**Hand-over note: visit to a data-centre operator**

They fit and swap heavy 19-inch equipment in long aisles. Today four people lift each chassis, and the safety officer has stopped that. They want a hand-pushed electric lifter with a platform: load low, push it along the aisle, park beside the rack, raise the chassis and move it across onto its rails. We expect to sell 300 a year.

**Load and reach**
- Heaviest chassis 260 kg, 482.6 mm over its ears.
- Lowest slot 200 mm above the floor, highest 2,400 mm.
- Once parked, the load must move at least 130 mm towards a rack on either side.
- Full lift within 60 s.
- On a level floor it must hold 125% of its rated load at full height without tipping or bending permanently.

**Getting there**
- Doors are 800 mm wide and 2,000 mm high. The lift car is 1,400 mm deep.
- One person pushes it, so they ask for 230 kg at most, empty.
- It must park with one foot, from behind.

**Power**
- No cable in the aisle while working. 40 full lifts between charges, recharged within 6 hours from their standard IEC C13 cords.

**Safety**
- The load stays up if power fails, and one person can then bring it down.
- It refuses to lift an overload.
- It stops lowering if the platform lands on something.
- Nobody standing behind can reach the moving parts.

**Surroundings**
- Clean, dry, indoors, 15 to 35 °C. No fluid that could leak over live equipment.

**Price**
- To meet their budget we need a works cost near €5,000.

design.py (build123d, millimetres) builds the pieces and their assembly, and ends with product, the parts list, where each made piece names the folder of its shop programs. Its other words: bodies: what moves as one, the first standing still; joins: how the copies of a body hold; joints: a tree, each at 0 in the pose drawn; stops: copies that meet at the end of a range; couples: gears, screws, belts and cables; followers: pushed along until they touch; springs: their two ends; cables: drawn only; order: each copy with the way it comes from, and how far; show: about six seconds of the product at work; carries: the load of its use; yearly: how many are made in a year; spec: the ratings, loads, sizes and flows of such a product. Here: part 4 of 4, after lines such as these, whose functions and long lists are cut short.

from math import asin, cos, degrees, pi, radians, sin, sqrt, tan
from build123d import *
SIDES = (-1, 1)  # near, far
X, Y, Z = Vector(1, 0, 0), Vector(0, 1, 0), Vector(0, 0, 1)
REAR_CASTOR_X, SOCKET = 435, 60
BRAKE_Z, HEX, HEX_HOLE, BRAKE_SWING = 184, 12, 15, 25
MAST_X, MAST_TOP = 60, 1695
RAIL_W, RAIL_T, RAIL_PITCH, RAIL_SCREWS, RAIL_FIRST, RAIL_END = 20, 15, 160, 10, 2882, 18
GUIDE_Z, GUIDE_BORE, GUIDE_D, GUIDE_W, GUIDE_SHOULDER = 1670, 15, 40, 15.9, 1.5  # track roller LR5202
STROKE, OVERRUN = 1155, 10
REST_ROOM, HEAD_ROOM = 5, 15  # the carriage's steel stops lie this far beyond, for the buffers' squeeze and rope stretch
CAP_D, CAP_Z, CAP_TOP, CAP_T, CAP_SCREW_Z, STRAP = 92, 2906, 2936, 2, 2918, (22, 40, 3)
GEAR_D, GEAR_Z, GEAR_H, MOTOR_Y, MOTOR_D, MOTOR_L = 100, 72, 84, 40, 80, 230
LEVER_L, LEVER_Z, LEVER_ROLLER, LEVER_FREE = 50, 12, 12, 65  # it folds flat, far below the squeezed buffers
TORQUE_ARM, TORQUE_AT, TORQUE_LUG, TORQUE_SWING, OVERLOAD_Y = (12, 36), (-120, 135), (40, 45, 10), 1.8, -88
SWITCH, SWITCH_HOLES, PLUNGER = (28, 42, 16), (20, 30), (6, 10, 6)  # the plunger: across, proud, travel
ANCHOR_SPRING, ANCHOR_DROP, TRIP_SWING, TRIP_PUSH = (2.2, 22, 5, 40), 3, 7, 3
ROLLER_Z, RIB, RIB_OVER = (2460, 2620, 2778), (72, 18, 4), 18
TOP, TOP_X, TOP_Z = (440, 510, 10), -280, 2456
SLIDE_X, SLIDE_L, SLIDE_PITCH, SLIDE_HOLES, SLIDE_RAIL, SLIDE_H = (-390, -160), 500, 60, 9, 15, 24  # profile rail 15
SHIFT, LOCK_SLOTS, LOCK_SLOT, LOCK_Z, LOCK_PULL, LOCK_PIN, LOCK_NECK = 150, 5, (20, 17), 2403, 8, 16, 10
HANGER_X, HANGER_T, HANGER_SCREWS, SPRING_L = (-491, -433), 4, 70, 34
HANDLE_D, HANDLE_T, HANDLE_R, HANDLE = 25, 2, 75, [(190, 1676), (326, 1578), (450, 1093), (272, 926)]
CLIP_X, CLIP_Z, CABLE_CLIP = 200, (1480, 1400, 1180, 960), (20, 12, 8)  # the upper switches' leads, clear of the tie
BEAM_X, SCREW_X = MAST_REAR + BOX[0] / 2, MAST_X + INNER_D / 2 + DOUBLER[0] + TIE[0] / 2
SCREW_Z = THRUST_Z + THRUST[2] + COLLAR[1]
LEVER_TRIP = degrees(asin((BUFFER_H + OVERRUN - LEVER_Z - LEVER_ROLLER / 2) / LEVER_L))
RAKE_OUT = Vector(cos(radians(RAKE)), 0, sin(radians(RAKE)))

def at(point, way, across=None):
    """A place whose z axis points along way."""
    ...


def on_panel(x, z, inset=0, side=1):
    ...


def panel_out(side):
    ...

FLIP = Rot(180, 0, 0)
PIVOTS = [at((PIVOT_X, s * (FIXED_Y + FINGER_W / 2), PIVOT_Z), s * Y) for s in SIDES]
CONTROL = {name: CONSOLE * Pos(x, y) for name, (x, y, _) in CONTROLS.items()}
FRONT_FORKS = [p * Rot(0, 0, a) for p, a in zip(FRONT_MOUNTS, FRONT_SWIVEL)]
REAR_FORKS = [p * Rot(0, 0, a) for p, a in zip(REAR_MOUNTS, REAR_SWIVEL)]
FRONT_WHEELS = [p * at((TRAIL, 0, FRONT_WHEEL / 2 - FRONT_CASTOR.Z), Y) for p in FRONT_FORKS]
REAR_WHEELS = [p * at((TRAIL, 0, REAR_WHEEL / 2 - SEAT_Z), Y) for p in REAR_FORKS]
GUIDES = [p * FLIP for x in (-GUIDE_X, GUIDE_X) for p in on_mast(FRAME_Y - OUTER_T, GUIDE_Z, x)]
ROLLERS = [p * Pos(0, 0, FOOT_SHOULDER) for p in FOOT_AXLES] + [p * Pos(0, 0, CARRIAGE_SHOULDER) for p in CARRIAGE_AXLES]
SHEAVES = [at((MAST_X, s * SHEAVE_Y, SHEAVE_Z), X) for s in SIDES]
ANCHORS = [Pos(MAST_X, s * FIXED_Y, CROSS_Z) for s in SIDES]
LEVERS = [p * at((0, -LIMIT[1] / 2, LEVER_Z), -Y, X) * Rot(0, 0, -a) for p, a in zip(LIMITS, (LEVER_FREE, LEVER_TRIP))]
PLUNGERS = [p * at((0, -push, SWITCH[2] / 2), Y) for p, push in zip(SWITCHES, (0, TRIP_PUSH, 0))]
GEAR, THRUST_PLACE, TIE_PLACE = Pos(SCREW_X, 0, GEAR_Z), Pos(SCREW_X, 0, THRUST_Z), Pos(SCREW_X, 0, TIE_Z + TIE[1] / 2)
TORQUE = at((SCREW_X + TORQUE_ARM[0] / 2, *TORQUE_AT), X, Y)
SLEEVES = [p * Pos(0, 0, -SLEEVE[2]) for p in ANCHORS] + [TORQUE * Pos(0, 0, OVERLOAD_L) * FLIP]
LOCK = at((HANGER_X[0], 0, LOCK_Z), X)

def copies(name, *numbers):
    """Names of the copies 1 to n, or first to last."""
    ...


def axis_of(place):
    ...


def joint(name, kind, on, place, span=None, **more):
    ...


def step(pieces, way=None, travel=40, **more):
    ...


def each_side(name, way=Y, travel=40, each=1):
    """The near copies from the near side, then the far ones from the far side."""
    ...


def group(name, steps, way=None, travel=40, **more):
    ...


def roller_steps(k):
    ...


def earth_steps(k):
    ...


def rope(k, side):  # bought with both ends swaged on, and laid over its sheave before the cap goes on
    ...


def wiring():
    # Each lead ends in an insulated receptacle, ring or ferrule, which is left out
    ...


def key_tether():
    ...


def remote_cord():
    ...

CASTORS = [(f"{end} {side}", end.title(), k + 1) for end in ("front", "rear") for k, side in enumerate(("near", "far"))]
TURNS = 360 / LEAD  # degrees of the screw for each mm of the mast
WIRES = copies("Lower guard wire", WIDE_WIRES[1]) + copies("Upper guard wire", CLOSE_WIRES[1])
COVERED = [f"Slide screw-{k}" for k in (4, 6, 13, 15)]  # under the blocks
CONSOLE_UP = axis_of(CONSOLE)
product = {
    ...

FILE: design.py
    "joints": [
        # The lift's ranges run to the buffers; in use the limit switches cut the motor 10 mm of mast travel sooner
        joint("screw", "hinge", "frame", at((SCREW_X, 0, SCREW_Z), -Z), [-STROKE * TURNS, OVERRUN * TURNS],
              holds_by=["Gear motor-1", "Gear motor output-1"]),
        joint("mast", "slide", "frame", Pos(MAST_X, 0, GUIDE_Z), [-STROKE, OVERRUN]),
        joint("carriage", "slide", "mast", Pos(MAST_X, 0, ROLLER_Z[1]), [-STROKE - REST_ROOM, OVERRUN + HEAD_ROOM]),
        joint("motor", "hinge", "frame", GEAR * Pos(0, 0, GEAR_H / 2), [0, TORQUE_SWING]),
        *[joint(f"anchor {k}", "slide", "frame", place, [-ANCHOR_DROP, 0], holds_by="load") for k, place in enumerate(ANCHORS, 1)],
        joint("trip", "hinge", "frame", PIVOTS[0], [0, TRIP_SWING]),
        joint("shift", "slide", "carriage", at((TOP_X, 0, TOP_Z), Y), [-SHIFT, SHIFT], after={"lock": LOCK_PULL},
              holds_by=["Lock rod-1", "Bearer-1"]),
        joint("lock", "slide", "shift", LOCK * FLIP, [0, LOCK_PULL]),
        joint("brake", "hinge", "frame", at((REAR_CASTOR_X, 0, BRAKE_Z), Y), [-BRAKE_SWING, BRAKE_SWING],
              holds_by=["Rear castor stem-1", "Rear castor cam-1"]),
        *[joint(f"roller {k}", "hinge", "mast" if k < 3 else "carriage", place) for k, place in enumerate(ROLLERS, 1)],
        *[joint(f"track roller {k}", "hinge", "frame", place) for k, place in enumerate(GUIDES, 1)],
        *[joint(f"sheave {k}", "hinge", "mast", place) for k, place in enumerate(SHEAVES, 1)],
        *[joint(f"{name} swivel", "hinge", "frame", place) for (name, _, _), place in zip(CASTORS, FRONT_FORKS + REAR_FORKS)],
        *[joint(f"{name} wheel", "hinge", f"{name} swivel", place) for (name, _, _), place in zip(CASTORS, FRONT_WHEELS + REAR_WHEELS)],
        joint("lower limit", "hinge", "frame", LEVERS[0], [0, LEVER_FREE]),
        joint("upper limit", "hinge", "frame", LEVERS[1], [LEVER_TRIP - LEVER_FREE, LEVER_TRIP]),
        joint("overload switch", "slide", "frame", PLUNGERS[0] * FLIP, [0, PLUNGER[2]]),
        joint("slack switch", "slide", "frame", PLUNGERS[1] * FLIP, [-TRIP_PUSH, PLUNGER[2] - TRIP_PUSH]),
        joint("brake switch", "slide", "frame", PLUNGERS[2] * FLIP, [0, PLUNGER[2]]),
        joint("stop button", "slide", "frame", CONTROL["stop"] * FLIP, [0, 5], holds_by=["Emergency stop-1", "Emergency stop head-1"]),
        joint("paddle", "hinge", "frame", CONTROL["lever"] * at((0, 0, 7), Y), [-20, 20],
              holds_by=["Lever switch-1", "Lever switch paddle-1"]),  # its own spring holds it at off only
        joint("isolator", "hinge", "frame", CONTROL["isolator"], [-90, 0], holds_by=["Isolator-1", "Isolator key-1"]),
    ],

    "stops": [
        {"joint": "mast", "at": -STROKE, "between": ["Lower tie-1", "Buffer-1"]},
        {"joint": "mast", "at": OVERRUN, "between": ["Lower tie-1", "Buffer-3"]},
        {"joint": "carriage", "at": -STROKE - REST_ROOM, "between": ["Stop block-1", "Stop pin-1"]},
        {"joint": "carriage", "at": OVERRUN + HEAD_ROOM, "between": ["Cheek-1", "Head plate-1"]},
        {"joint": "motor", "at": 0, "between": ["Gear motor-1", "Torque lug-1"]},
        {"joint": "motor", "at": TORQUE_SWING, "between": ["Gear motor-1", "Spring sleeve-3"]},
        *[{"joint": f"anchor {k}", "at": 0, "between": [f"Spring sleeve-{k}", "Crossmember-1"]} for k in (1, 2)],
        *[{"joint": f"anchor {k}", "at": -ANCHOR_DROP, "between": [f"Trip nut-{k}", "Trip yoke-1"]} for k in (1, 2)],
        {"joint": "trip", "at": TRIP_SWING, "between": ["Trip yoke-1", "Crossmember-1"]},
        *[{"joint": "shift", "at": s * SHIFT, "between": ["Lock hanger-1", f"Arm-{k}"]} for k, s in enumerate(SIDES, 1)],
        {"joint": "lock", "at": 0, "between": ["Lock knob-1", "Lock hanger-1"]},
        {"joint": "lock", "at": LOCK_PULL, "between": ["Lock rod-1", "Lock hanger-1"]},
    ],
    "couples": [
        {"follows": "mast", "drive": "screw", "ratio": 1 / TURNS, "between": ["Ball nut-1", "Ball screw-1"]},
        {"follows": "carriage", "drive": "mast", "ratio": 1, "cable": True},
    ],
    "followers": [{"joint": name, "between": pair, "toward": -1} for name, *pair in [
        ("lower limit", "Limit switch lever-1", "Lower tie-1"), ("upper limit", "Limit switch lever-2", "Lower tie-1"),
        ("trip", "Trip yoke-1", "Trip nut-1", "Trip nut-2"), ("slack switch", "Trip switch plunger-2", "Striker screw, thread lock-1"),
        ("overload switch", "Trip switch plunger-1", "Gear motor-1"),
        ("brake switch", "Trip switch plunger-3", "Brake striker-1")]],
    "springs": [
        {"copy": "Lock spring-1", "from": ["shift", [HANGER_X[0] + HANGER_T, 0, LOCK_Z]],
         "to": ["lock", [HANGER_X[0] + HANGER_T + SPRING_L, 0, LOCK_Z]]},
        {"copy": "Overload spring-1", "from": ["motor", TORQUE.position], "to": ["frame", SLEEVES[2].position]},
        *[{"copy": f"Anchor spring-{k}", "from": [f"anchor {k}", SLEEVES[k - 1].position], "to": ["frame", place.position]}
          for k, place in enumerate(ANCHORS, 1)],
    ],
    "cables": [rope(1, -1), rope(2, 1), remote_cord(), key_tether(), *wiring()],
    "order": [
        # The frame stands on trestles until its castors are on, and each weldment is coated before anything is fitted to it
        step("Drive beam-1"), step("Torque lug-1", -Z), step(copies("Outer upright", 2), -X, 150),
        *each_side("Side web"), *each_side("Castor socket", travel=80),
        *[step(f"{side} {name}-1", s * Y, 100) for name in ("leg shell", "haunch shell") for side, s in zip(("Near", "Far"), SIDES)],
        step(copies("Deck", 2), X, 400), step(copies("Toe", 2), -X, 150),
        step("Near side panel-1", -Y, 200), step("Battery tray-1", path=[[0, 40, 0], [0, 0, 1500]]), step("Far side panel-1", Y, 200),
        step(copies("Ledge", 2), Z, 250), step("Earth stud-1", X),
        *[step(f"Handle-{k}", (on_panel(*HANDLE[2], side=s) - on_panel(*HANDLE[3], side=s)).normalized(), 120)
          for k, s in enumerate(SIDES, 1)],
        step(copies("Cable clip", len(CLIP_Z)), -panel_out(1)),
        *each_side("Blanking washer", each=2), *each_side("Blanking screw", each=2),
        *[step([f"Front {part}-{k}" for part in ("castor plate", "castor fork", "wheel centre", "wheel tread")], -X, 200) for k in (1, 2)],
        *[step(copies("Castor screw, thread lock", 8)[k::2], path=[-13 * Z, 60 * s * Y]) for k, s in enumerate(SIDES)],
        *group("brake loop", [step("Brake loop-1"), *each_side("Brake hub", travel=100), step("Brake striker-1", -Z)], -Z, 160),
        *[step([f"Rear {part}-{k}" for part in ("castor stem", "castor cam", "castor fork", "wheel centre", "wheel tread")], -Z, 80)
          for k in (1, 2)],
        *[step(f"Stem screw-{k}", path=[-60 * s * Y, 150 * X]) for k, s in enumerate(SIDES, 1)], step("Brake shaft-1", -Y, 680),
        step(copies("Hub screw, thread lock", 2), -Z, 20),
        step(["Trip switch-3", "Trip switch plunger-3"], Y, 60), step(copies("Switch screw, thread lock", 5, 6), Y),
        step(copies("Buffer", 2), Z), step(["Limit switch-1", "Limit switch lever-1"], Z), step(copies("Limit screw", 2), Z),
        *group("inner mast", [
            step("Lower tie-1"), step(copies("Doubler", 2), -X), step(copies("Inner upright", 2), -X, 100),
            step(copies("Stop pin", 2), -X, 100), *each_side("Guide rail"), *each_side("Rail screw, thread lock", -Y, each=RAIL_SCREWS),
            *roller_steps(1), *roller_steps(2),
            *group("float", [step("Nut plate-1"), step("Nut pad-1", Z)], path=[-3 * Z, 300 * Y]),
            step(copies("Float washer", 2), Z), step(copies("Float screw", 2), Z),
            step(["Ball screw-1", "Ball nut-1"], -Z, 200), step(copies("Nut screw, thread lock", 6), -Z),
            step(["Thrust bearing inner-1", "Thrust bearing outer-1"], -Z, 200), step("Shaft nut-1", -Z, 150)], Z, 1700),
        step(copies("Bearing screw, thread lock", 4), Z), step("Key-1", X, 20), step(["Gear motor-1", "Gear motor output-1"], -Z, 65),
        step("End screw, thread lock-1", -Z), step("Torque bolt, thread lock-1", -X, 80),
        *[step(name, X, 60) for name in ("Overload spring-1", "Spring sleeve-3", "Trip nut-3")],
        step(["Trip switch-1", "Trip switch plunger-1"], X, 60), step(copies("Switch screw, thread lock", 2), -Z),
        *group("crossmember", [
            step("Crossmember-1"), step("Switch mount-1", X), step(copies("Buffer", 3, 4), -Z),
            step(["Limit switch-2", "Limit switch lever-2"], -Z), step(copies("Limit screw", 3, 4), -Z),
            *group("trip", [step("Trip yoke-1"), step("Trip arm-1", Z), step("Trip weight-1", Y),
                            step([*copies("Weight screw, thread lock", 2), "Striker screw, thread lock-1"], -Y)], Z, 100),
            *each_side("Pivot screw"), step(["Trip switch-2", "Trip switch plunger-2"], X),
            step(copies("Switch screw, thread lock", 3, 4), X)], Z, 1500),
        step(copies("Crossmember screw", 4), Z), step("Steady-1", Z), step(copies("Steady screw, thread lock", 2), Z),
        *[s for k, place in enumerate(GUIDES, 1) for out in [-axis_of(place)] for s in [
            *group(f"guide {k}", [step(f"Guide axle-{k}"), step([f"Track roller inner-{k}", f"Track roller outer-{k}"], -out),
                                  step(f"Guide circlip-{k}", -out)], Z, 1300),
            step(f"Guide washer-{k}", out), step(f"Guide screw, thread lock-{k}", out)]],
        *[s for k, side in enumerate(SIDES, 1) for s in group(f"pad {k}", [
            step(f"Pad plate-{k}"), step(f"Pad shim-{k}", -side * Y), step(f"Side pad-{k}", -side * Y),
            step(copies("Pad screw", 2 * k - 1, 2 * k), -side * Y)], side * Y, 40)],
        *each_side("Pad plate screw", each=4),
        *group("carriage", [
            step("Carrier beam-1"), step("Rope lug-1", -Z), step("Back plate-1", Z), *each_side("Cheek"),
            step(copies("Cheek rib", 4), X, 100),
            # Arms and bearers are welded first as a flat frame, which fits the mill
            *group("arms", [step(copies("Arm", 2)), step(copies("Bearer", 2), Z, 80)], -X, 150), step("Cross tube-1", -Y, 520),
            *[s for k in range(3, 9) for s in roller_steps(k)], *each_side("Stop block"),
            *each_side("Stop screw", -Y, each=2)], Z, 600),
        *group("head", [
            step("Head plate-2"),
            *[s for k in (1, 2) for s in group(f"sheave axle {k}", [
                step(f"Sheave axle-{k}"),
                *group(f"sheave {k}", [step(f"Sheave-{k}"), step([f"Sheave bearing outer-{k}", f"Sheave bearing inner-{k}"], X),
                                       step(f"Sheave circlip-{k}", X)], -X, 60),
                step(f"Sheave spacer-{k}", -X)], -X, 40)],
            step("Head plate-1", -X)], Z, 150),
        *each_side("Head screw, thread lock", X, each=2),
        *[s for k, nut in enumerate(["Trip nut-1", "Trip nut-2", "Rope nut-5", "Rope nut-6"], 1)
          for s in group(f"anchor {k}", [step(f"Rope end-{k}"), step(nut, -Z, 90)], Z, 90)],
        step(copies("Anchor spring", 2), -Z, 60), step(copies("Spring sleeve", 2), -Z, 60), step(copies("Rope nut", 2), -Z, 25),
        step(copies("Rope nut", 3, 4) + copies("Rope nut", 7, 8), -Z, 25),
        *group("cap", [step("Cap-1"), step(copies("Cap strap", 2), Z)], Z, 60), step(["Cap screw-1", "Cap screw-3"], -Y),
        step(["Cap screw-2", "Cap screw-4"], Y),
        *group("platform top", [
            step("Platform top-1"), *[step([f"Slide rail-{k}", *copies("Slide block", 2 * k - 1, 2 * k)], -Z) for k in (1, 2)],
            step([c for c in copies("Slide screw", 2 * SLIDE_HOLES) if c not in COVERED], -Z),
            step(COVERED, -Z, aside={block: s * SLIDE_PITCH * Y for block, s in zip(copies("Slide block", 4), 2 * SIDES)})], Z, 60),
        step(copies("Block screw", 16), -Z, 60),
        *group("lock", [step("Lock hanger-1"), step("Lock spring-1", -Z), step("Lock rod-1", X, 100), step("Lock knob-1", -X)], -X, 100),
        step(copies("Hanger screw, thread lock", 2), -Z, 80),
        step("Bridge-1", Z, 200), *[step(f"Bridge screw-{k}", path=[30 * Z, -60 * s * Y, 300 * X]) for k, s in enumerate(SIDES, 1)],
        step(copies("Grommet", 2), Z), step(["Charger-1", "Controller-1"], X, 300), step(copies("Unit screw, thread lock", 4), X),
        *earth_steps(1), step("Side foam-3", X),
        *[step(f"Battery-{k}", path=[[0, 0, 35], [300, 0, 0]]) for k in (1, 2)],
        *[s for k, side in enumerate(SIDES, 1) for s in [
            {"group": f"bracket {k}", "steps": [step(f"Battery bracket-{k}"), step(f"Foam strip-{k}", -Z),
                                                step(f"Side foam-{k}", -side * Y)]},
            step(f"@bracket {k}", path=[35 * Z, 300 * X])]],
        step(copies("Bracket screw", 4), Z),
        {"group": "guard", "steps": [step("Guard frame-1"), step(WIRES, RAKE_OUT), step("Remote holder-1", RAKE_OUT)]},
        *[step(name, path=[RAKE_OUT, -600 * Y]) for name in ("Guard screen-1", "@guard")], step(copies("Guard screw", 6), RAKE_OUT, 15),
        *group("console", [
            step("Console skirt-1"), step("Earth stud-2", -panel_out(-1)), step("Console top-1", CONSOLE_UP), *earth_steps(2),
            *[step(pair, CONSOLE_UP, 80) for pair in (["Emergency stop-1", "Emergency stop head-1"],
                                                      ["Lever switch-1", "Lever switch paddle-1"], ["Isolator-1", "Isolator key-1"],
                                                      "Cord gland-1")],
            step([*copies("Switch nut", 2), "Isolator nut-1", "Gland nut-1", "Circuit breaker-1"], -CONSOLE_UP, 60),
            step("Breaker nut-1", CONSOLE_UP), step("Paddle screw-1", -Y, 12),
            step("Mains inlet-1", panel_out(-1)), step(copies("Inlet screw", 2), panel_out(-1)),
            step(copies("Inlet nut", 2), -panel_out(-1), 15)], X, 250),
        *group("cover", [step("Rear cover-1"), step("Earth stud-3", -panel_out(-1)), *earth_steps(3), step("Window-1", X),
                         step(copies("Window screw", 4), X), step(copies("Window nut", 4), -X)], X, 250),
        step(copies("Cover screw", 8), RAKE_OUT, 15), step(copies("Cover screw", 9, 10), X),
        step(["Remote-1", "Remote bumper-1", *copies("Remote key", 2)], panel_out(-1)),
    ],
    "show": [
        {"move": {"screw": (OVERRUN - STROKE) * TURNS}, "seconds": 2}, {"move": {"brake": BRAKE_SWING}, "seconds": 0.4},
        {"move": {"screw": 0}, "seconds": 2},
        {"move": {"lock": LOCK_PULL}, "seconds": 0.3}, {"move": {"shift": -SHIFT}, "seconds": 0.8}, {"move": {"shift": 0}, "seconds": 0.8},
        {"move": {"lock": 0, "brake": 0}, "seconds": 0.3},
    ],
    "carries": [{"on": ["Platform top-1"], "newtons": 2950}],
    "spec": {
        "volts": 24, "watts": 500, "rated_kg": 300, "size": [1170, None, CAP_TOP + STRAP[2]], "mates": [["Mains inlet-1", "C14"]],
        # The screw pushes the mast, and through the ropes twice the carriage and its load; the motor's torque is in N mm
        "work": [{"drive": "screw", "by": "motor", "out": "mast", "travel": STROKE + OVERRUN, "newtons": 7300, "rated": 22000}],
    },
}
